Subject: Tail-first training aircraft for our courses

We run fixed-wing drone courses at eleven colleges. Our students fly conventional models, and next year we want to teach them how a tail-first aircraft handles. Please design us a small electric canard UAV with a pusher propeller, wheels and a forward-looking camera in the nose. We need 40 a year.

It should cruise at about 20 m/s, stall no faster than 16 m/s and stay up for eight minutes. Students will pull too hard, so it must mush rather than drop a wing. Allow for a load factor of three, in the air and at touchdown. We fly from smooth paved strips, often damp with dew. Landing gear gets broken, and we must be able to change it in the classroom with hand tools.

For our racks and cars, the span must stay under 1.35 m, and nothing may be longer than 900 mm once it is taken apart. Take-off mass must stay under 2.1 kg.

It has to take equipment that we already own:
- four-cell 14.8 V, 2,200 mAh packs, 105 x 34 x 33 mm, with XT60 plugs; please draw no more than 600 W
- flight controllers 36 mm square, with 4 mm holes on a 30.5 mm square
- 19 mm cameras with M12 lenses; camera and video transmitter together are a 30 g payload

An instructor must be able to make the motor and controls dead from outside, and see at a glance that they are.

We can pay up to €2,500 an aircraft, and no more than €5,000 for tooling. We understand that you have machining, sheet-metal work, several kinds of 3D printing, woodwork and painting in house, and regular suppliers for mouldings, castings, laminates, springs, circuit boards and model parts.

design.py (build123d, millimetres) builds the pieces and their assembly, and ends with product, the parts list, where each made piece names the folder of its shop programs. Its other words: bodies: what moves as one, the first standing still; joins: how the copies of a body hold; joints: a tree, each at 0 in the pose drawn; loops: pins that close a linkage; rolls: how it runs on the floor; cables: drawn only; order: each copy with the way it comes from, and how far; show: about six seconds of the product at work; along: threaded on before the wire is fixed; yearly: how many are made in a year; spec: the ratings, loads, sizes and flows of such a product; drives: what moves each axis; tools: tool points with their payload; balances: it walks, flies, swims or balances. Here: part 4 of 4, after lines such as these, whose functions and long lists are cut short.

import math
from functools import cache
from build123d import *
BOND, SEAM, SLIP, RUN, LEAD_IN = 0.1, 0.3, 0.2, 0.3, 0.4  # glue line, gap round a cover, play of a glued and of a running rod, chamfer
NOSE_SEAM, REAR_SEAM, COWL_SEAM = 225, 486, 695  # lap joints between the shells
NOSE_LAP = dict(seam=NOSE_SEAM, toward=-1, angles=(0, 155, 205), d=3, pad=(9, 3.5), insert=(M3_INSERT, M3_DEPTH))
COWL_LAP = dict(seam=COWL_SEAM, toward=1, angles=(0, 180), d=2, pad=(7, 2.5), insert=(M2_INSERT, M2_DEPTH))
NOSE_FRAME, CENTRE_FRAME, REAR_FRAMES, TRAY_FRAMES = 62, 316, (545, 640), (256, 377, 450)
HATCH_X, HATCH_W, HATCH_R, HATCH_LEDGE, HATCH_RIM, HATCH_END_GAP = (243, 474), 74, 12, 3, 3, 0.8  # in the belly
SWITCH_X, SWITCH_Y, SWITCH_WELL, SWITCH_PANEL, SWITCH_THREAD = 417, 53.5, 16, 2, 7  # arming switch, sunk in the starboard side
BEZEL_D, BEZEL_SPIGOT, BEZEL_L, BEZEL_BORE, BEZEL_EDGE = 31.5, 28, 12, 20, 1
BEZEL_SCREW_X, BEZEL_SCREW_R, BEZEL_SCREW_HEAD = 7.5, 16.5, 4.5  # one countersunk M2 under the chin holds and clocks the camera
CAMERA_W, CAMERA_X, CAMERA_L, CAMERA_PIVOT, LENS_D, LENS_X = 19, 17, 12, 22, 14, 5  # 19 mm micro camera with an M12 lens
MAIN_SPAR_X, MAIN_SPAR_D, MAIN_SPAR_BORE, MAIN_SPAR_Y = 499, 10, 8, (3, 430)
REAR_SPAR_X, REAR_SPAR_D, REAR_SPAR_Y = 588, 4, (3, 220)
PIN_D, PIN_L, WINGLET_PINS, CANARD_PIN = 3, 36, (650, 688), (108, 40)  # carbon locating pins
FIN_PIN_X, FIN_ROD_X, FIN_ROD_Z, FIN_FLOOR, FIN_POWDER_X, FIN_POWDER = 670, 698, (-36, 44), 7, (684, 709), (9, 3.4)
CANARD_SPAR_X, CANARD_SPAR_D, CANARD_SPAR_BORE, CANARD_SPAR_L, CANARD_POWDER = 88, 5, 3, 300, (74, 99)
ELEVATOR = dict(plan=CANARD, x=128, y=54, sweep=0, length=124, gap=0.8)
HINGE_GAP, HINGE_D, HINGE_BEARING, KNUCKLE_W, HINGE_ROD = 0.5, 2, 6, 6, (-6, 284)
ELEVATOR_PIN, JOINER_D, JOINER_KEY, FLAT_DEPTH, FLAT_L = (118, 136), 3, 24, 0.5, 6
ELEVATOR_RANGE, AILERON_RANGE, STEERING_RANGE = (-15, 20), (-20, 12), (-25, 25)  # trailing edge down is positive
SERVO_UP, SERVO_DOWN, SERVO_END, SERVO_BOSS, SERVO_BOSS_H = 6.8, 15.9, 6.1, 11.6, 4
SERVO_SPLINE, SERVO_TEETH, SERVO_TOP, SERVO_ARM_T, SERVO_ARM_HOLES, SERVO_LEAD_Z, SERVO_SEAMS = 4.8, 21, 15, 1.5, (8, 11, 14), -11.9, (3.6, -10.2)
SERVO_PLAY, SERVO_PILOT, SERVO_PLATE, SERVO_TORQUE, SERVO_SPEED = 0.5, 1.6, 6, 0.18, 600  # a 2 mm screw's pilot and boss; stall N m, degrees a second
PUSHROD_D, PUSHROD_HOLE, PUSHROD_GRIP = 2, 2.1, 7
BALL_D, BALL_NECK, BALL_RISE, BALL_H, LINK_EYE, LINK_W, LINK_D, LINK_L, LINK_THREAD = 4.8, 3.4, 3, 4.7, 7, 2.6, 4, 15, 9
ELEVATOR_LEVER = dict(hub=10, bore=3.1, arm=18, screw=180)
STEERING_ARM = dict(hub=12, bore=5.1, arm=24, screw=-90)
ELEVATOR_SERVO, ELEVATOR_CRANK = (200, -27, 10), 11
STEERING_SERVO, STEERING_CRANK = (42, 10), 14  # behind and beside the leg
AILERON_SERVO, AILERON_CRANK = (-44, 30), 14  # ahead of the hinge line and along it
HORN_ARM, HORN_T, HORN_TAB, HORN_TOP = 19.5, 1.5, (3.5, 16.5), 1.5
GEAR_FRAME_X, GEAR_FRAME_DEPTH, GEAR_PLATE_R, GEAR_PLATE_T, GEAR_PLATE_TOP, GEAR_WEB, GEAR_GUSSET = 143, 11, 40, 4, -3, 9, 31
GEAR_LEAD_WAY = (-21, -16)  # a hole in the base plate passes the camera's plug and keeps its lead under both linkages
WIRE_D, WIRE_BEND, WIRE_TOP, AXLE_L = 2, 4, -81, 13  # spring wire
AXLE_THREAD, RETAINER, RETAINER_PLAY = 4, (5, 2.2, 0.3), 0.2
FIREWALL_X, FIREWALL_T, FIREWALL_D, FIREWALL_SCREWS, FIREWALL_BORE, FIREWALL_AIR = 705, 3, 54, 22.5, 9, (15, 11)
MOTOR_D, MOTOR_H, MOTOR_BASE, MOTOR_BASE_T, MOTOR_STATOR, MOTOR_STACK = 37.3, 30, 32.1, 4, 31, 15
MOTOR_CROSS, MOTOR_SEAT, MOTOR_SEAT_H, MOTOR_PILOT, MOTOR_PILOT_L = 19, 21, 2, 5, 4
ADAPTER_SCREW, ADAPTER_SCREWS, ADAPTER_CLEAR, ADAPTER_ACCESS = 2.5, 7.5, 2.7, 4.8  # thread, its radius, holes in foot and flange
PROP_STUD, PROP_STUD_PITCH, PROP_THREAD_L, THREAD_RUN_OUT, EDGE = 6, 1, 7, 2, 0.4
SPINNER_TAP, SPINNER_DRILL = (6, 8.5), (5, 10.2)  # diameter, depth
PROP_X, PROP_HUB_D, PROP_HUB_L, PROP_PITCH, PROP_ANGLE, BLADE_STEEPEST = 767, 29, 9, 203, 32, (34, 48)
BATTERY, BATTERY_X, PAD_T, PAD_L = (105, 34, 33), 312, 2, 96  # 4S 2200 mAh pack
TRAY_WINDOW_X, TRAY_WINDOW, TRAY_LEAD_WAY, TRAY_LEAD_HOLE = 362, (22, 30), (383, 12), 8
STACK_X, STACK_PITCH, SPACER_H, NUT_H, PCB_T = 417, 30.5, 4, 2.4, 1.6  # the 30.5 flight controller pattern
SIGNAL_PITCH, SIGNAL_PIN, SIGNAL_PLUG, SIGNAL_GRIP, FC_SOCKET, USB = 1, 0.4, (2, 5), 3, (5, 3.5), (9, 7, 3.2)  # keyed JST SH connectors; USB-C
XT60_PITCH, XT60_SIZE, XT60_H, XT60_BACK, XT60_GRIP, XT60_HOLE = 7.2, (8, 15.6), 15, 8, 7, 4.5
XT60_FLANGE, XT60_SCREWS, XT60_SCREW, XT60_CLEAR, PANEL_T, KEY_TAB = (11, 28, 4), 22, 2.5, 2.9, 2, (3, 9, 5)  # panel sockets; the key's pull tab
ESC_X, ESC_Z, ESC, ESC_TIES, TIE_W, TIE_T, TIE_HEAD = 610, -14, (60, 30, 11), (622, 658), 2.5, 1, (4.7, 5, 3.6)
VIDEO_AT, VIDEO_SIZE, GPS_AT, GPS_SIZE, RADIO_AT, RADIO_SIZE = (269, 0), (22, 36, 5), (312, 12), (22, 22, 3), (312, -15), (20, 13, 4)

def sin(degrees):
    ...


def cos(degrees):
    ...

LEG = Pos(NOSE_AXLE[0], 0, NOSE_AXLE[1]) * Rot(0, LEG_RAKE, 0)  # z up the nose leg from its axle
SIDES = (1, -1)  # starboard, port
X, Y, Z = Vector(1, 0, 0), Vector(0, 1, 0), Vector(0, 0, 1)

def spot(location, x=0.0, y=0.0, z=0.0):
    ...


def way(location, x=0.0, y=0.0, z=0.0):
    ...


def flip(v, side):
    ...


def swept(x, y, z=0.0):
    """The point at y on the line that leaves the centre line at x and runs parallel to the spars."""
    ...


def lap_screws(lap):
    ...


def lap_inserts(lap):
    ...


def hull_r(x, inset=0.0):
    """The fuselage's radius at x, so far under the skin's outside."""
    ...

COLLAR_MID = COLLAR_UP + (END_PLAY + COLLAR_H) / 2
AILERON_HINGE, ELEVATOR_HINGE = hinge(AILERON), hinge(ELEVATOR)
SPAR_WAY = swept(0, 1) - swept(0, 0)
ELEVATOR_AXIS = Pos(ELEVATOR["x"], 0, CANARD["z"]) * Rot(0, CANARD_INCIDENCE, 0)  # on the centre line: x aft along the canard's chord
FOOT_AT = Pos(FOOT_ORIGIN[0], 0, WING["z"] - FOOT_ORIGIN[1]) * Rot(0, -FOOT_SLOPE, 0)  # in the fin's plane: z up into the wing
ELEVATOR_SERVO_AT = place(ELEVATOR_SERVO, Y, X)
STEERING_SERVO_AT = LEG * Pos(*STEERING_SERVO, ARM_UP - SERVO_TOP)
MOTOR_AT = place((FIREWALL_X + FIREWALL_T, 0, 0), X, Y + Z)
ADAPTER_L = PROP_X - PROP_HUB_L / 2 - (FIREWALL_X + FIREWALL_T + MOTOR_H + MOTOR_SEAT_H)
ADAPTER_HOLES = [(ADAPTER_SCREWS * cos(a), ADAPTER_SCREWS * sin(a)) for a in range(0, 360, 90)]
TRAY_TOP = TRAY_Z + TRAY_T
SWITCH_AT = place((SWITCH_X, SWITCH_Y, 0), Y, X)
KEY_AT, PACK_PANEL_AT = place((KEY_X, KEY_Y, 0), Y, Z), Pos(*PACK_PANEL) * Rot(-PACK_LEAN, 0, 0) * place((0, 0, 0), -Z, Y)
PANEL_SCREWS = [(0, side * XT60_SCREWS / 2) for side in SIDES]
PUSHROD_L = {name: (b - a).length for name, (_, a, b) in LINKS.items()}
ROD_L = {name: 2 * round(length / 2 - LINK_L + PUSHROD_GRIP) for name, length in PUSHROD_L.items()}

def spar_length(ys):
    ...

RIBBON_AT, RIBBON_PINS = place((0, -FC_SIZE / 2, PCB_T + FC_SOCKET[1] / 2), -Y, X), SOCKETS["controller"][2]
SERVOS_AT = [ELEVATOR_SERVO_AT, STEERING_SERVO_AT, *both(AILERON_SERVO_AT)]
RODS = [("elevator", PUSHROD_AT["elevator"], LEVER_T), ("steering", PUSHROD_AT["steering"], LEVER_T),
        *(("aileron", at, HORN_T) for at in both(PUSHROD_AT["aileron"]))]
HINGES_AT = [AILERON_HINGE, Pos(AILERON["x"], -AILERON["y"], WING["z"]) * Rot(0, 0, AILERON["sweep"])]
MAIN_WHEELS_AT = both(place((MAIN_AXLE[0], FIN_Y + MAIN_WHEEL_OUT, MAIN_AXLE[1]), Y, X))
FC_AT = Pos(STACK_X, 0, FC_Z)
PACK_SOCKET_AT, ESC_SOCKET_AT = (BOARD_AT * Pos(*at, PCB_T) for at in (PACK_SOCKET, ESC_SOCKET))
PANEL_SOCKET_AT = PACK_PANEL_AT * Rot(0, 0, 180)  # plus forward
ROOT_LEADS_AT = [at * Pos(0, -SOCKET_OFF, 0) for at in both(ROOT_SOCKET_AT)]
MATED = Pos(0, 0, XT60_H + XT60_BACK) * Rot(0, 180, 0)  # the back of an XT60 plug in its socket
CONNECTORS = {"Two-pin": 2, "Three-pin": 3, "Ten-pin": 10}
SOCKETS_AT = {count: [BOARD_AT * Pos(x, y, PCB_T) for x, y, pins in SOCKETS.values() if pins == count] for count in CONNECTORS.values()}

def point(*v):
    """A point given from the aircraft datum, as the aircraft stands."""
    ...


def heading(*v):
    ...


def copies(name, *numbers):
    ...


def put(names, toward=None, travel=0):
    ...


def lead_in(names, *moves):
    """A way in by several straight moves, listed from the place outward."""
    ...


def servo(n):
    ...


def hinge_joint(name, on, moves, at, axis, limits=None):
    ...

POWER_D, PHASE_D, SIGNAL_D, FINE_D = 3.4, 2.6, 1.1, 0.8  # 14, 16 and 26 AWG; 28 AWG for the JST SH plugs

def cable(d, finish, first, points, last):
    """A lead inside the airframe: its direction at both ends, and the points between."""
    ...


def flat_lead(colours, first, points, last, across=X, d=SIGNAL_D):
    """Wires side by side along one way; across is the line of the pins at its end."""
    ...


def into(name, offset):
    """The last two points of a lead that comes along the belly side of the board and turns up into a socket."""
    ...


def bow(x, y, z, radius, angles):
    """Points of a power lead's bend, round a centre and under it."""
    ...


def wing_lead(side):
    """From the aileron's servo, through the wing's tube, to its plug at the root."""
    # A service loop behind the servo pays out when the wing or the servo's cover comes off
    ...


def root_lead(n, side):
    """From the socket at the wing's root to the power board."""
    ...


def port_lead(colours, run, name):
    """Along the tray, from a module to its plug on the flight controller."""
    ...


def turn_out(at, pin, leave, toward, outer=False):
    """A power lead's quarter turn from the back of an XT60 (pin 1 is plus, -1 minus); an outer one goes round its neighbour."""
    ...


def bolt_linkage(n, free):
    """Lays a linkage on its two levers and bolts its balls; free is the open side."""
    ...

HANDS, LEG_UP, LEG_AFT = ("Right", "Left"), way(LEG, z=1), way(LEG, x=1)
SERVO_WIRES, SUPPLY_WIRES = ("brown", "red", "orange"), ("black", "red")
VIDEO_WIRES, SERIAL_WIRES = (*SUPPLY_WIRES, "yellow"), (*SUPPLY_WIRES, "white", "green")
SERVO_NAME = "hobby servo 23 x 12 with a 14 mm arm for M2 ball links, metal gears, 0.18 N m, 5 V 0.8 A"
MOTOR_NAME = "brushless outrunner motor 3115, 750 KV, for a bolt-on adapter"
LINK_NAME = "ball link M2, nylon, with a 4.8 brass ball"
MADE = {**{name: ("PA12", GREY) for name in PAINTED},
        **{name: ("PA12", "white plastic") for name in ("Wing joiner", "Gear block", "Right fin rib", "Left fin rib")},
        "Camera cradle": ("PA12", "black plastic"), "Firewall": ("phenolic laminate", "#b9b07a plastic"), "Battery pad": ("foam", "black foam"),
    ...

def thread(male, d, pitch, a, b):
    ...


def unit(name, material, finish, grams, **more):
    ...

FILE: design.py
def carbon(d, length, inside=0):
    size = f"tube {d} x {inside}" if inside else f"rod {d}"
    return unit(f"pultruded carbon {size}, {length} long", "carbon fibre", "black plastic",
                round(1.55e-3 * math.pi / 4 * (d * d - inside * inside) * length, 2))


PIECES = {name: {"folder": name.lower().replace(" ", "_"), "material": material, "finish": finish} for name, (material, finish) in MADE.items()}
PIECES["Prop adapter"]["threads"] = [thread(True, PROP_STUD, PROP_STUD_PITCH, (0, 0, ADAPTER_L + PROP_HUB_L - THREAD_RUN_OUT),
                                            (0, 0, ADAPTER_L + PROP_HUB_L + PROP_THREAD_L))]
PIECES["Main leg"]["threads"] = [thread(True, WIRE_D, 0.4, (AXLE_L - AXLE_THREAD, 0, 0), (AXLE_L, 0, 0))]
PIECES["Spinner nut"]["threads"] = [thread(False, PROP_STUD, PROP_STUD_PITCH, (0, 0, 0), (0, 0, SPINNER_TAP[1]))]
PIECES["Bezel"]["threads"] = [thread(False, 2, 0.4, (BEZEL_SPIGOT / 2, 0, -BEZEL_SCREW_X), (BEZEL_BORE / 2, 0, -BEZEL_SCREW_X))]
PANEL_THREADS = [thread(False, XT60_SCREW, 0.45, (x, y, XT60_BACK), (x, y, XT60_BACK - XT60_FLANGE[2])) for x, y in PANEL_SCREWS]
PIECES.update({
    "Main spar": carbon(MAIN_SPAR_D, spar_length(MAIN_SPAR_Y), MAIN_SPAR_BORE), "Rear spar": carbon(REAR_SPAR_D, spar_length(REAR_SPAR_Y)),
    "Canard spar": carbon(CANARD_SPAR_D, CANARD_SPAR_L, CANARD_SPAR_BORE), "Locating pin": carbon(PIN_D, PIN_L),
    "Fin rod": carbon(PIN_D, FIN_ROD_Z[1] - FIN_ROD_Z[0]),
    "Hinge rod": carbon(HINGE_D, HINGE_ROD[1] - HINGE_ROD[0]), "Elevator pin": carbon(HINGE_D, ELEVATOR_PIN[1] - ELEVATOR_PIN[0]),
    "Window": unit("optical window 24 x 1.5, tinted glass", "glass", "#2b2224 glass", 1.7),
    "Camera": unit("FPV micro camera 19 mm, M12 lens, brass M2 side nuts, 5 to 36 V, 1 W", "ABS", "black plastic", 9,
                   threads=[thread(False, 2, 0.4, (CAMERA_PIVOT, side * CAMERA_W / 2, 0), (CAMERA_PIVOT, side * (CAMERA_W / 2 - 3.5), 0))
                            for side in SIDES]),
    "Servo": unit(SERVO_NAME, "pa6, glass-filled", "black plastic", 12.7), "Servo output": unit(SERVO_NAME, "brass", "brass", 0.7),
    "Servo arm": unit(SERVO_NAME, "pom", "white plastic", 0.4),
    "Motor base": unit(MOTOR_NAME, "aluminium 7075", "black anodised", 16,
                       threads=[thread(False, 3, 0.5, (x, y, 0), (x, y, MOTOR_BASE_T))
                                for x, y in ((MOTOR_CROSS / 2 * cos(a), MOTOR_CROSS / 2 * sin(a)) for a in range(0, 360, 90))]),
    "Motor windings": unit(MOTOR_NAME, "copper on silicon steel", "copper", 47.9),
    "Motor bell": unit(MOTOR_NAME, "aluminium and steel", "grey anodised", 50.2,
                       threads=[thread(False, ADAPTER_SCREW, 0.45, (x, y, MOTOR_H + MOTOR_SEAT_H), (x, y, MOTOR_H - 2.5)) for x, y in ADAPTER_HOLES]),
    "Link ball": unit(LINK_NAME, "brass", "nickel", 0.35),
    "Ball link": unit(LINK_NAME, "PA6", "black plastic", 0.2,
                      threads=[thread(False, PUSHROD_D, 0.4, (LINK_L, 0, BALL_RISE), (LINK_L - LINK_THREAD, 0, BALL_RISE))]),
    "Propeller": unit("pusher propeller 10.5 x 8, two blades, bore 6", "PA6-GF30", "black plastic", 30),
    "Nose wheel": unit("model aircraft wheel 40 x 12, rubber on a nylon hub with a brass bush, bore 3", "PA6", "#3c3c3c plastic", 11),
    "Main wheel": unit("model aircraft wheel 32 x 9, rubber on a nylon hub with a brass bush, bore 2", "PA6", "#3c3c3c plastic", 5.5),
    "Speed controller": unit("brushless speed controller 60 A, 3S to 6S, opto input, with heat sink, brake, low-voltage and thermal cut-out",
                             "aluminium", "#27407a plastic", 48),
    "Flight controller": unit("flight controller 36 x 36, 30.5 holes, gyro, accelerometer, barometer, video overlay, 5 V 1 W", "FR4",
                              "#1f3f8f plastic", 8),
    "Video transmitter": unit("video transmitter 5.8 GHz 200 mW with whip aerial, 7 to 26 V, 2.5 W", "aluminium", "dark grey paint", 12),
    "Satellite receiver": unit("GNSS receiver 22 x 22 with patch aerial, 5 V 0.2 W", "FR4", "#c9a57a plastic", 7),
    "Radio receiver": unit("radio control receiver 2.4 GHz with ceramic aerial, 5 V 0.3 W", "FR4", "black plastic", 2),
    "Battery": unit("lithium polymer pack 4S 14.8 V 2200 mAh 30C, with balance lead", "lithium polymer cells in shrink sleeve", "#e8581c plastic",
                    235),
    "Battery socket": unit("XT60 board socket, male, 60 A", "PA6", "yellow plastic", 3.5),
    "Battery plug": unit("XT60 plug, female, 60 A, on the pack's leads", "PA6", "yellow plastic", 3.5),
    "Harness plug": unit("XT60 plug, female, 60 A, on the arming harness", "PA6", "yellow plastic", 3.5),
    "Panel socket": unit("XT60 panel socket, male, 60 A, with two M2.5 nuts", "PA6", "yellow plastic", 5, threads=PANEL_THREADS),
    "Arming socket": unit("XT60 panel socket, female, 60 A, with two M2.5 nuts", "PA6", "yellow plastic", 5, threads=PANEL_THREADS),
    "Arming key": unit("XT60 arming key, a male plug with its pins bridged, 60 A", "PA6", "red plastic", 4.5),
    "Root socket": unit("JST PH socket on a lead, with a rim, 3 pins, 2 A", "PA6", "#efe6cf plastic", 0.3),
    "Root plug": unit("JST PH plug, 3 pins, 2 A, crimped on its lead", "PA6", "white plastic", 0.2),
    "Signal plug": unit("JST SH plug, 4 pins, 1 A, crimped on its lead", "PA6", "white plastic", 0.05),
    "Ribbon plug": unit("JST SH plug, 10 pins, 1 A, crimped on its lead", "PA6", "white plastic", 0.1),
    "Controller socket": unit("XT60 board socket, female, 60 A", "PA6", "yellow plastic", 3.5),
    "Controller plug": unit("XT60 plug, male, 60 A, on the speed controller's leads", "PA6", "yellow plastic", 3.5),
    "Battery strap": unit("hook-and-loop battery strap 16 x 200", "fabric", "black fabric", 2.5),
    "Cable tie": unit("nylon cable tie, 2.5 wide, 160 long, drawn round a flat pack", "PA6", "black plastic", 0.3),
    "Arming switch": unit("latching push switch M7, 30 V 1 A", "PA6", "black plastic", 2.5,
                          threads=[thread(True, SWITCH_THREAD, 0.75, (0, 0, -SWITCH_PANEL), (0, 0, 3))]),
    "Switch nut": unit("panel nut M7 x 0.75", "brass", "nickel", 0.7, threads=[thread(False, SWITCH_THREAD, 0.75, (0, 0, 0), (0, 0, 1.8))]),
    "Spacer": unit("round spacer M3 x 4, bore 3.2, outside 6, nylon", "PA6", "white plastic", 0.1),
    "Damper": unit("flight controller grommet for M3, in a 4 hole", "silicone", "blue rubber", 0.15),
    **{name: {"bought": size} for name, size in {
        "Nose axle": "ISO2338 3x24", "Set screw": "ISO4026 M3x4", "Frame screw": "ISO7380 M3x8", "Stack screw": "ISO7380 M3x25",
        "Tray nut": "ISO4032 M3", "Stack nut": "ISO10511 M3", "Motor screw": "ISO4762 M3x8", "Cover screw": "ISO7045 M2x5",
        "Camera screw": "ISO7045 M2x4", "Bezel screw": "ISO10642 M2x6", "Servo screw": "TAPPING 2x8", "Large insert": "INSERT M3x4",
        "Small insert": "INSERT M2x3", "Nose screw": "ISO10642 M3x8", "Cowl screw": "ISO10642 M2x6", "Fin screw": "ISO7045 M2x8",
        "Adapter screw": "ISO4762 M2.5x6", "Panel screw": "ISO7380 M2.5x6", "Link screw": "ISO4762 M2x10", "Link nut": "ISO10511 M2",
        "Wheel nut": "ISO10511 M2", "Wheel retainer": "ISO7089 M2",
        **{f"{name.title()} pushrod": f"ROD M2x{length}" for name, length in ROD_L.items()}}.items()}})
for kind, pins in CONNECTORS.items():
    PIECES[f"{kind} socket"] = unit(f"JST PH board socket, {pins} pins, 2 A", "PA6", "#efe6cf plastic", round(0.05 * (pins + 1), 2))
    PIECES[f"{kind} plug"] = unit(f"JST PH plug, {pins} pins, 2 A, crimped on its lead", "PA6", "white plastic", round(0.05 * (pins + 1), 2))
LEAD_SOCKETS, LEAD_PLUGS = ([f"{kind} {half}-{n + 1}" for kind, pins in CONNECTORS.items() for n in range(len(SOCKETS_AT[pins]))]
                            for half in ("socket", "plug"))

BODIES = {"airframe": ["Centre shell-1"],
          "propeller": ["Motor bell-1", "Prop adapter-1", "Propeller-1", "Spinner nut-1", *copies("Adapter screw", 1, 2, 3, 4)],
          "elevators": ["Right elevator-1", "Left elevator-1", "Elevator joiner-1", "Elevator lever-1", "Set screw-1"],
          "nose leg": ["Nose leg-1", "Nose fork-1", "Nose axle-1", "Leg collar-1", "Steering arm-1", *copies("Set screw", 2, 3)],
          "right aileron": ["Right aileron-1", "Aileron horn-1"], "left aileron": ["Left aileron-1", "Aileron horn-2"],
          "nose wheel": ["Nose wheel-1"], "right wheel": ["Main wheel-1"], "left wheel": ["Main wheel-2"]}
JOINTS = [hinge_joint("propeller", "airframe", "propeller", spot(MOTOR_AT), -X),
          hinge_joint("elevator", "airframe", "elevators", spot(ELEVATOR_AXIS), Y, ELEVATOR_RANGE),
          hinge_joint("steering", "airframe", "nose leg", spot(LEG, z=COLLAR_MID), LEG_UP, STEERING_RANGE),
          *(hinge_joint(f"{hand.lower()} aileron", "airframe", f"{hand.lower()} aileron", spot(at), way(at, y=1), AILERON_RANGE)
            for hand, at in zip(HANDS, HINGES_AT)),
          hinge_joint("nose wheel", "nose leg", "nose wheel", spot(LEG), Y),
          *(hinge_joint(f"{hand.lower()} wheel", "airframe", f"{hand.lower()} wheel", spot(at), Y) for hand, at in zip(HANDS, MAIN_WHEELS_AT))]
# The motor gives 0.0127 N m an ampere. Full throttle at rest takes 28 A at 14.8 V; the cruise takes 7 A.
# On a full pack it would take 35 A (0.43 N m, 9900 rpm), but the flight controller caps the throttle at 33 A.
# Rated is 40 A for half a minute, and the speed is that of full throttle in flight
DRIVES = [{"joint": "propeller", "by": ["Motor base-1", "Motor bell-1"], "rated": 0.5, "peak": 0.6, "speed": 10500 * 6}]
# A servo turns 90 degrees each way, and the linkage uses 47 at most; its hinge and the pushrod's follow the loop without a range
# A control's rating is a third of its servo's stall torque, times the linkage's ratio at neutral.
LOOPS = []
CONTROLS = [("elevator", "elevators", "Elevator pushrod-1", ELEVATOR_LEVER["arm"] / ELEVATOR_CRANK),
            ("steering", "nose leg", "Steering pushrod-1", STEERING_ARM["arm"] / STEERING_CRANK),
            *((f"{hand.lower()} aileron", f"{hand.lower()} aileron", f"Aileron pushrod-{n}", HORN_ARM / AILERON_CRANK)
              for n, hand in enumerate(HANDS, 1))]
for n, ((name, body, pushrod, ratio), servo_at, (kind, rod_at, _)) in enumerate(zip(CONTROLS, SERVOS_AT, RODS), 1):
    on_servo, on_lever = ([f"{piece}-{k}" for piece in ("Link ball", "Link screw", "Link nut")] for k in (2 * n - 1, 2 * n))
    BODIES[f"{name} servo"], BODIES[f"{name} pushrod"] = [*servo(n)[1:], *on_servo], [pushrod, *copies("Ball link", 2 * n - 1, 2 * n)]
    BODIES[body] += on_lever
    JOINTS += [hinge_joint(f"{name} servo", "airframe", f"{name} servo", spot(servo_at), way(servo_at, z=1)),
               hinge_joint(f"{name} pushrod", f"{name} servo", f"{name} pushrod", spot(rod_at, z=BALL_RISE), way(rod_at, z=1))]
    LOOPS.append({"between": [f"{name} pushrod", body], "at": point(spot(rod_at, PUSHROD_L[kind], 0, BALL_RISE)), "axis": heading(way(rod_at, z=1))})
    DRIVES.append({"joint": name, "by": servo(n)[:2], "rated": round(SERVO_TORQUE * ratio / 3, 2), "peak": round(SERVO_TORQUE * ratio, 2),
                   "speed": round(SERVO_SPEED / ratio)})

# Glue is epoxy; the three radio modules lie on foam tape, whose thickness is not drawn
# Solder is silver braze on the nose leg, and tin-silver over a binding of fine wire on the main legs, which keep their temper
# Thread locker holds the adapter's screws, the motor's and the set screws; it has no join of its own
INSERT_SEATS = (["Nose shell-1"] * 4 + ["Rear shell-1"] * 4 + ["Centre shell-1"] * 6 + ["Right inner wing-1", "Left inner wing-1"]
                + ["Centre shell-1"] * 4)
SMALL_INSERT_SEATS = ["Right outer wing-1"] * 2 + ["Left outer wing-1"] * 2 + ["Rear shell-1"] * 2 + ["Right fin rib-1"] * 4 + ["Left fin rib-1"] * 4
MODULES = ["Video transmitter-1", "Satellite receiver-1", "Radio receiver-1"]
GLUED = [("Rear shell-1", "Centre shell-1"), ("Wing joiner-1", "Rear shell-1"), ("Window-1", "Bezel-1"), ("Camera cradle-1", "Bezel-1"),
         ("Canard spar-1", "Nose shell-1"), *((name, "Rear shell-1") for name in copies("Root socket", 1, 2)),
         *((name, "Electronics tray-1") for name in ("Battery pad-1", *MODULES))]
SOCKET_NAMES, PLUG_NAMES = ["Battery socket-1", "Controller socket-1", *LEAD_SOCKETS], ["Harness plug-1", "Controller plug-1", *LEAD_PLUGS]
SIGNAL_PLUGS, BENCH_PLUGS = copies("Signal plug", 1, 2, 3), ["Two-pin plug-2", "Ten-pin plug-1"]
JOINS = [["Nose leg-1", "Nose fork-1", "solder"], ["Nose axle-1", "Nose fork-1", "press"],
         *([name, "Power board-1", "solder"] for name in SOCKET_NAMES), *([*pair, "press"] for pair in zip(PLUG_NAMES, SOCKET_NAMES)),
         ["Battery plug-1", "Panel socket-1", "press"], ["Arming key-1", "Arming socket-1", "press"],
         *([f"Root plug-{n}", f"Root socket-{n}", "press"] for n in (1, 2)),
         *([name, "Flight controller-1", "press"] for name in (*SIGNAL_PLUGS, "Ribbon plug-1")),
         *([f"Large insert-{n}", seat, "press"] for n, seat in enumerate(INSERT_SEATS, 1)),
         *([f"Small insert-{n}", seat, "press"] for n, seat in enumerate(SMALL_INSERT_SEATS, 1)),
         *([f"Battery strap-{n}", held, "tie"] for n in (1, 2) for held in ("Battery-1", "Electronics tray-1")),
         *([f"Cable tie-{n}", held, "tie"] for n in (1, 2) for held in ("Speed controller-1", "Controller bracket-1"))]
CANARD_AFT, CANARD_DOWN, FOOT_DOWN = way(ELEVATOR_AXIS, x=1), way(ELEVATOR_AXIS, z=-1), way(FOOT_AT, z=-1)
PANEL_OUT = way(PACK_PANEL_AT, z=1)
CANARD_STEPS, WING_STEPS = [], []
for n, (hand, side) in enumerate(zip(HANDS, SIDES), 1):
    pair, four = (2 * n - 1, 2 * n), range(4 * n - 3, 4 * n + 1)
    canard, elevator, aileron, cover = (f"{hand} {name}-1" for name in ("canard", "elevator", "aileron", "servo cover"))
    inner, fin_rib, outer, winglet = (f"{hand} {name}-1" for name in ("inner wing", "fin rib", "outer wing", "winglet"))
    canard_pin, fin_pin, *winglet_pins = copies("Locating pin", *four)
    spar, rear, upper, lower, fin_stay, leg, stay = (f"{name}-{n}" for name in ("Main spar", "Rear spar", "Upper fin", "Lower fin", "Fin rod",
                                                                                "Main leg", "Leg brace"))
    GLUED += [(canard, "Canard spar-1"), (canard, canard_pin), (canard_pin, "Nose shell-1"), (canard, "Nose shell-1"),
              (f"Elevator pin-{n}", canard), (elevator, "Elevator joiner-1"),
              (spar, inner), (rear, inner), (fin_rib, inner), (fin_rib, outer), (spar, outer), (spar, fin_rib), (rear, fin_rib), (winglet, outer),
              *((pin, seat) for pin in winglet_pins for seat in (outer, winglet)), (f"Hinge rod-{n}", outer), (f"Aileron horn-{n}", aileron),
              (fin_pin, fin_rib), (fin_pin, upper), (fin_stay, upper), (upper, inner), (upper, outer), (leg, lower), (stay, lower)]
    JOINS += [[leg, stay, "solder"], [f"Wheel retainer-{n}", leg, "solder"]]
    out, along, aft, span = Y * side, flip(SPAR_WAY, side), flip(way(AILERON_HINGE, x=1), side), flip(way(AILERON_HINGE, y=1), side)
    CANARD_STEPS += [put(canard_pin, out, 40),
                     {"group": f"{hand.lower()} canard", "steps": [put(canard), put(elevator, CANARD_AFT, 50), put(f"Elevator pin-{n}", out, 25)]},
                     put(f"@{hand.lower()} canard", out, 140)]
    WING_STEPS += [{"group": f"{hand.lower()} main leg", "steps": [put(leg), put(stay, X, 20), put(f"Wheel retainer-{n}", out, 15)]},
                   {"group": f"{hand.lower()} main gear", "steps": [
                       put(lower), put(f"@{hand.lower()} main leg", -Z, 35), put(f"Main wheel-{n}", out, 15), put(f"Wheel nut-{n}", out, 10)]},
                   {"group": f"{hand.lower()} fin rib", "steps": [put(fin_rib), put(copies("Small insert", *(6 + k for k in four)), FOOT_DOWN, 12)]},
                   {"group": f"{hand.lower()} aileron", "steps": [put(aileron), put(f"Aileron horn-{n}", -Z, 15)]},
                   {"group": f"{hand.lower()} wing servo",
                    "steps": [put(cover), put(servo(n + 2), Z, 35), put(copies("Servo screw", 2 * n + 3, 2 * n + 4), span, 35)]},
                   {"group": f"{hand.lower()} wing", "steps": [
                       put(inner), put(f"Large insert-{14 + n}", -Z, 15), put([spar, rear], -along, 450), put(f"@{hand.lower()} fin rib", along, 245),
                       put(outer, along, 245),
                       put(copies("Small insert", *pair), -Z, 15), put(f"@{hand.lower()} aileron", aft, 55), put(f"Hinge rod-{n}", span, 295),
                       put(winglet_pins, out, 25), put(winglet, out, 25), put(fin_pin, Z, 35), put(upper, Z, 25), put(fin_stay, -Z, 80),
                       put(f"@{hand.lower()} main gear", -Z, 45), put(copies("Fin screw", *four), FOOT_DOWN, 15),
                       put(f"@{hand.lower()} wing servo", -Z, 25), put(copies("Cover screw", *pair), -Z, 15), *bolt_linkage(n + 2, -Z)]},
                   put(f"Root plug-{n}", along, 15), put(f"@{hand.lower()} wing", along, 75), put(f"Frame screw-{14 + n}", -Z, 30)]
JOINS += [[a, b, "glue"] for a, b in GLUED]

ORDER = [
    put("Centre shell-1"), put(copies("Large insert", *range(9, 15), 17), -Z, 80),
    *(put(f"Large insert-{n}", way(at, z=1), 12) for n, at in enumerate(lap_inserts(NOSE_LAP), 18)),
    lead_in("Arming switch-1", -Y * 40, -Z * 80), put("Switch nut-1", Y, 15),
    lead_in("Arming socket-1", -Y * 40, -Z * 80), put(copies("Panel screw", 1, 2), Y, 15),
    lead_in("Panel socket-1", -PANEL_OUT * 8, way(PACK_PANEL_AT, x=-20), -Y * 25, -Z * 90), put(copies("Panel screw", 3, 4), PANEL_OUT, 70),
    {"group": "gear block", "steps": [
        put("Gear block-1"), put("Leg collar-1", Y, 50), put(servo(1), Z, 30), put(copies("Servo screw", 1, 2), Y, 70),
        put(servo(2), Y, 25), put(copies("Servo screw", 3, 4), LEG_UP, 40), put("Elevator lever-1", Z, 25), put("Steering arm-1", Y, 30),
        *bolt_linkage(1, Z), *bolt_linkage(2, Y)]},
    {"group": "nose leg", "steps": [put("Nose fork-1"), put("Nose leg-1", LEG_UP, 10), put("Nose wheel-1", -LEG_UP, 30), put("Nose axle-1", Y, 30)]},
    {"group": "camera", "steps": [put("Camera cradle-1"), put("Camera-1", X, 25), put("Camera screw-1", Y, 10), put("Camera screw-2", -Y, 10),
                                  put("Bezel-1", -X, 10), put("Window-1", -X, 10)]},
    {"group": "nose", "steps": [
        put("Nose shell-1"), put(copies("Large insert", 1, 2, 3, 4), X, 90), put("@gear block", X, 115), put(copies("Frame screw", 1, 2, 3, 4), X, 90),
        put("Elevator joiner-1", Y, 140), put("Set screw-1", CANARD_DOWN, 50),
        put("@nose leg", -LEG_UP, 75), put("Set screw-2", LEG_AFT, 72), put("Set screw-3", LEG_AFT, 65),
        put("Canard spar-1", Y, 200), *CANARD_STEPS, put("@camera", -X, 35), put("Bezel screw-1", -Z, 12)]},
    put("@nose", -X, 20), *(put(f"Nose screw-{n}", way(at, z=1), 12) for n, at in enumerate(lap_screws(NOSE_LAP), 1)),
    {"group": "drive", "steps": [
        put("Firewall-1"), put(["Motor base-1", "Motor windings-1", "Motor bell-1"], X, 10), put("Controller bracket-1", -X, 10),
        put(copies("Motor screw", 1, 2, 3, 4), -X, 115), put("Prop adapter-1", X, 20), put(copies("Adapter screw", 1, 2, 3, 4), X, 45),
        put("Speed controller-1", Z, 30), {"put": copies("Cable tie", 1, 2), "in_place": "tied"}]},
    {"group": "tail", "steps": [
        put("Rear shell-1"), put(copies("Large insert", 5, 6, 7, 8), X, 10),
        *(put(f"Small insert-{n}", way(at, z=1), 12) for n, at in enumerate(lap_inserts(COWL_LAP), 5)),
        put("Wing joiner-1", -X, 130), *(put(f"Root socket-{n}", way(at, z=1), 20) for n, at in enumerate(ROOT_LEADS_AT, 1)),
        lead_in("@drive", X * 7, Z * 8, X * 105), put(copies("Frame screw", 5, 6, 7, 8), X, 80),
        put("Tail cowl-1", X, 90), *(put(f"Cowl screw-{n}", way(at, z=1), 12) for n, at in enumerate(lap_screws(COWL_LAP), 1))]},
    put("@tail", X, 20),
    *WING_STEPS,
    {"group": "power board", "steps": [put("Power board-1"), put(SOCKET_NAMES, -Z, 10)]},
    {"group": "flight controller", "steps": [put("Flight controller-1"), put(copies("Damper", 1, 2, 3, 4), Z, 10)]},
    {"group": "electronics", "steps": [
        put("Electronics tray-1"), put("Battery pad-1", -Z, 10), put(MODULES, Z, 10), put(copies("Spacer", 1, 2, 3, 4), -Z, 10),
        put("@power board", -Z, 10), put(copies("Stack screw", 1, 2, 3, 4), -Z, 40), put(copies("Tray nut", 1, 2, 3, 4), Z, 20),
        put("@flight controller", Z, 20), put(copies("Stack nut", 1, 2, 3, 4), Z, 12),
        put(SIGNAL_PLUGS, -X, 10), put("Ribbon plug-1", -Y, 20), put(BENCH_PLUGS, -Z, 15)]},
    put("@electronics", -Z, 110), put(copies("Frame screw", *range(9, 15)), -Z, 80),
    put([name for name in PLUG_NAMES if name not in BENCH_PLUGS], -Z, 70),
    put("Battery-1", -Z, 75), {"put": copies("Battery strap", 1, 2), "in_place": "threaded"}, lead_in("Battery plug-1", PANEL_OUT * 26, -Z * 40),
    {**put("Hatch-1", Vector(1, 0, -0.2), 20), "turn": {"at": point(HATCH_X[0], 0, -hull_r(HATCH_X[0])), "axis": heading(Y), "angle": 8}},
    put("Frame screw-17", -Z, 15),
    put("Propeller-1", X, 25), put("Spinner nut-1", X, 15), put("Arming key-1", Y, 20)]

# Supply rails and what they feed:
#   14.8 V, 66 A at most from the pack -> panel socket -> arming key -> XT60 plug on the power board -> shunts -> two branches.
#   The key bridges the plus lead from outside: with it pulled, motor, servos and boards are dead, and with it in, its red tab shows.
#   Drive, 33 A: three 15 A fuses side by side -> XT60 plug -> 14 AWG pair -> speed controller (60 A) -> three phase leads -> motor.
#   Controls: a 4 A fuse of their own, so that the aircraft still glides under control when the drive's fuses blow.
#     5 V, 5 A from the power board's regulator -> four servos (0.8 A each at stall) and the speed controller's input by their leads;
#       the camera by its lead; flight controller by its ribbon, and through it both receivers
#     14.8 V, 0.3 A, through a 0.75 A fuse and a filter -> video transmitter
#   Signals: receivers, and the camera by way of the ribbon -> flight controller -> ribbon -> servo sockets, and through the arming switch
#   to the throttle socket; with the switch open or the radio link lost, the speed controller stops and brakes the motor.
#   The pack has no protection board: the shunts' amplifier and a divider report current and voltage to the flight controller,
#   the speed controller cuts out at 3.3 V a cell, and the pack is charged outside the aircraft through its balance lead.
#   Camera and radio modules come with their leads fitted. The balance lead is not drawn
ESC_MID, MODULE_LEAD_Z, RIBBON_END = ESC_Z + ESC[2] / 2, TRAY_TOP + 2.5, spot(FC_AT * RIBBON_AT, z=SIGNAL_PLUG[1] - SIGNAL_GRIP)
HARNESS_PLUG, ESC_PLUG = PACK_SOCKET_AT * MATED, spot(ESC_SOCKET_AT * MATED)
POWER_WIRES, POWER_BEND = ((-XT60_PITCH / 2, "red rubber"), (XT60_PITCH / 2, "black rubber")), 13
PACK_END = BATTERY_X + BATTERY[0] / 2
PHASE_PITCH, PHASE_Z = PHASE_D + SLIP, 14  # through the firewall's top air hole
CABLES = [
    cable(POWER_D, "red rubber", PANEL_OUT, [*turn_out(PANEL_SOCKET_AT * MATED, 1, PANEL_OUT, X, True), (380, 15, -39), (385, 4, -30), (379, -6, -20),
                                             (PACK_END, -10, -16)], -X),
    cable(POWER_D, "black rubber", PANEL_OUT, [*turn_out(PANEL_SOCKET_AT * MATED, -1, PANEL_OUT, X), (374, 24, -34), (380, 17, -28), (377, 8, -20),
                                               (PACK_END, 3, -16)], -X),
    cable(POWER_D, "red rubber", -PANEL_OUT, [*turn_out(PANEL_SOCKET_AT, 1, -PANEL_OUT, -X), (325, 51.5, 4), (320, 44, 2.5), (315, 36.5, 0.5),
                                              *turn_out(KEY_AT, 1, -Y, X)[::-1]], Y),
    cable(POWER_D, "red rubber", -Y, [*turn_out(KEY_AT, -1, -Y, X, True), (330, 27, -2), (360, 29, -4), (380, 35, -15), (392, 32, -33),
                                      *turn_out(HARNESS_PLUG, 1, -Z, Y, True)[::-1]], Z),
    cable(POWER_D, "black rubber", -PANEL_OUT, [*turn_out(PANEL_SOCKET_AT, -1, -PANEL_OUT, X), (386, 50, -1), (398, 40, -16), (397, 28, -29),
                                                *turn_out(HARNESS_PLUG, -1, -Z, Y)[::-1]], Z),
    *(cable(POWER_D, colour, -Z, [*bow(ESC_PLUG.X + POWER_BEND, y, ESC_PLUG.Z, POWER_BEND, range(0, 121, 30)), (474, y, -19), (486, y, -10.5),
                                  (MAIN_SPAR_X, y, ESC_MID), (ESC_X, y, ESC_MID)], X) for y, colour in POWER_WIRES),
    *(cable(PHASE_D, "blue rubber", X, [(ESC_X + ESC[0], k * ESC[1] / 4, ESC_MID), (COWL_SEAM + 3, k * PHASE_PITCH, PHASE_Z),
                                        (FIREWALL_X + FIREWALL_T + MOTOR_BASE_T + 0.4, k * PHASE_PITCH, PHASE_Z)], X) for k in (-1, 0, 1)),
    *flat_lead(("black", "red", "white"), -X, [(ESC_X, -11, ESC_MID), (MAIN_SPAR_X, -11, ESC_MID), (470, -18, -13), *into("throttle", (8, 0, 0))], Z),
    *(wire for n, side in enumerate(SIDES) for wire in (*wing_lead(side), *root_lead(n, side))),
    *flat_lead(SERVO_WIRES, X, [spot(ELEVATOR_SERVO_AT, SERVO_END, 0, SERVO_LEAD_Z), (228, -39, 6), (TRAY_FRAMES[0], -40, -2),
                                (TRAY_FRAMES[1], -34, -14), *into("elevator", (-6, -4, -1))], Z),
    *flat_lead(SERVO_WIRES, LEG_AFT, [spot(STEERING_SERVO_AT, SERVO_END, 0, SERVO_LEAD_Z), (228, 2, -30), (TRAY_FRAMES[0], -28, -18), (290, -32, -14),
                                      (365, -27, -12), *into("steering", (-8, 0, 0))], Z),
    *flat_lead(("red", "red"), -Y, [spot(SWITCH_AT, z=-SWITCH_PANEL - 14), (STACK_X, 31.5, -3.5), (STACK_X - 8, 14, -20), (STACK_X - 12, -12, -21),
                                    *into("switch", (-3, 1, -2))], Z),
    *flat_lead(["grey"] * RIBBON_PINS, -Y, [RIBBON_END, (STACK_X, -29, RIBBON_END.Z - 2), (STACK_X, -33, 8), (STACK_X, -33, -18),
                                            (STACK_X, -25, -27), *into("controller", (0, 0, -6))], Z, d=FINE_D),
    *flat_lead(SUPPLY_WIRES, X, [(VIDEO_AT[0] + VIDEO_SIZE[0] / 2, 14, MODULE_LEAD_Z + 0.5), (298, 26, MODULE_LEAD_Z + 0.5), (330, 26, MODULE_LEAD_Z + 0.5),
                                 (362, 18, TRAY_TOP + 3), (TRAY_FRAMES[1], 14, TRAY_TOP + 5), (*TRAY_LEAD_WAY, TRAY_TOP), (*TRAY_LEAD_WAY, 0),
                                 (385, 17, -12), *into("video", (-3, -1, -1))], Z),
    *flat_lead(VIDEO_WIRES, X, [(CAMERA_X + CAMERA_L, 0, 4), (NOSE_FRAME, -6, -8), (ELEVATOR["x"], -21, -18),
                                (GEAR_FRAME_X + GEAR_PLATE_T, *GEAR_LEAD_WAY), (180, -24, -22), (215, -32, -27), (TRAY_FRAMES[0], -35, -10),
                                (CENTRE_FRAME, -33, -2), (365, -24, -6), *into("camera", (-8, 0, 0))], Z),
    *port_lead(("black", "yellow"), [(VIDEO_AT[0] + VIDEO_SIZE[0] / 2, -4, MODULE_LEAD_Z + 0.5), (GPS_AT[0], -4, MODULE_LEAD_Z + 1)], "video"),
    *port_lead(SERIAL_WIRES, [(GPS_AT[0] + GPS_SIZE[0] / 2, GPS_AT[1], MODULE_LEAD_Z - 0.3), (345, 10, MODULE_LEAD_Z + 1.5)], "satellite"),
    *port_lead(SERIAL_WIRES, [(RADIO_AT[0] + RADIO_SIZE[0] / 2, RADIO_AT[1], MODULE_LEAD_Z), (345, -13, MODULE_LEAD_Z + 1.5)], "radio")]

# Flight: the neutral point is at x 497 and the balance point at x 473. The canards stall first, at 14 m/s, with the wing at 89% of its lift.
# The nose lifts at 15 m/s, and the aircraft leaves at 6 to 7.5 degrees. The propeller clears the ground by 10 at rest and by 6 then;
# it would touch at 12.8 degrees, but the skids touch at 10.
TAKE_OFF_GRAMS = 1650
HEAVIEST_GRAMS = 1900  # with paint, glue and leads
LANDING, THRUST = 3 * 9.81 * HEAVIEST_GRAMS / 1000, 24  # newtons at a load factor of 3, and at full throttle

product = {
    "name": "Canard pusher UAV with nose camera",
    "yearly": 40,
    "pieces": PIECES,
    "bodies": BODIES,
    "joins": JOINS,
    "joints": JOINTS,
    "loops": LOOPS,
    "drives": DRIVES,
    "tools": [{"on": "Camera-1", "at": point(LENS_X, 0, 0), "payload_kg": 0.03}],
    "balances": True,
    "rolls": {"along": [-1, 0, 0], "wheels": [["nose wheel", "Nose wheel-1"], ["right wheel", "Main wheel-1"], ["left wheel", "Main wheel-2"]]},
    "cables": CABLES,
    "order": ORDER,
    "show": [{"move": {"elevator": -15, "right aileron": -20, "left aileron": 12, "steering": 25}, "seconds": 0.8},
             {"move": {"elevator": 20, "right aileron": 12, "left aileron": -20, "steering": -25, "propeller": 360}, "seconds": 1.2},
             {"move": {"elevator": 0, "right aileron": 0, "left aileron": 0, "steering": 0, "propeller": 1080, "roll": 60}, "seconds": 1},
             {"move": {"propeller": 3240, "roll": 350}, "seconds": 1.8, "steady": True},
             {"move": {"propeller": 5400, "roll": 750, "elevator": 15}, "seconds": 1.4, "steady": True}],
    "spec": {"size": [None, 1200, None], "grams": TAKE_OFF_GRAMS, "volts": 14.8, "watts": 600,
             "loads": [{"on": "Wing joiner-1", "newtons": round(LANDING), "way": [0, 0, -1], "at": point(swept(MAIN_SPAR_X, 0))},
                       {"on": "Propeller-1", "newtons": THRUST, "way": heading(-X), "at": point(PROP_X, 0, 0)}]},
}
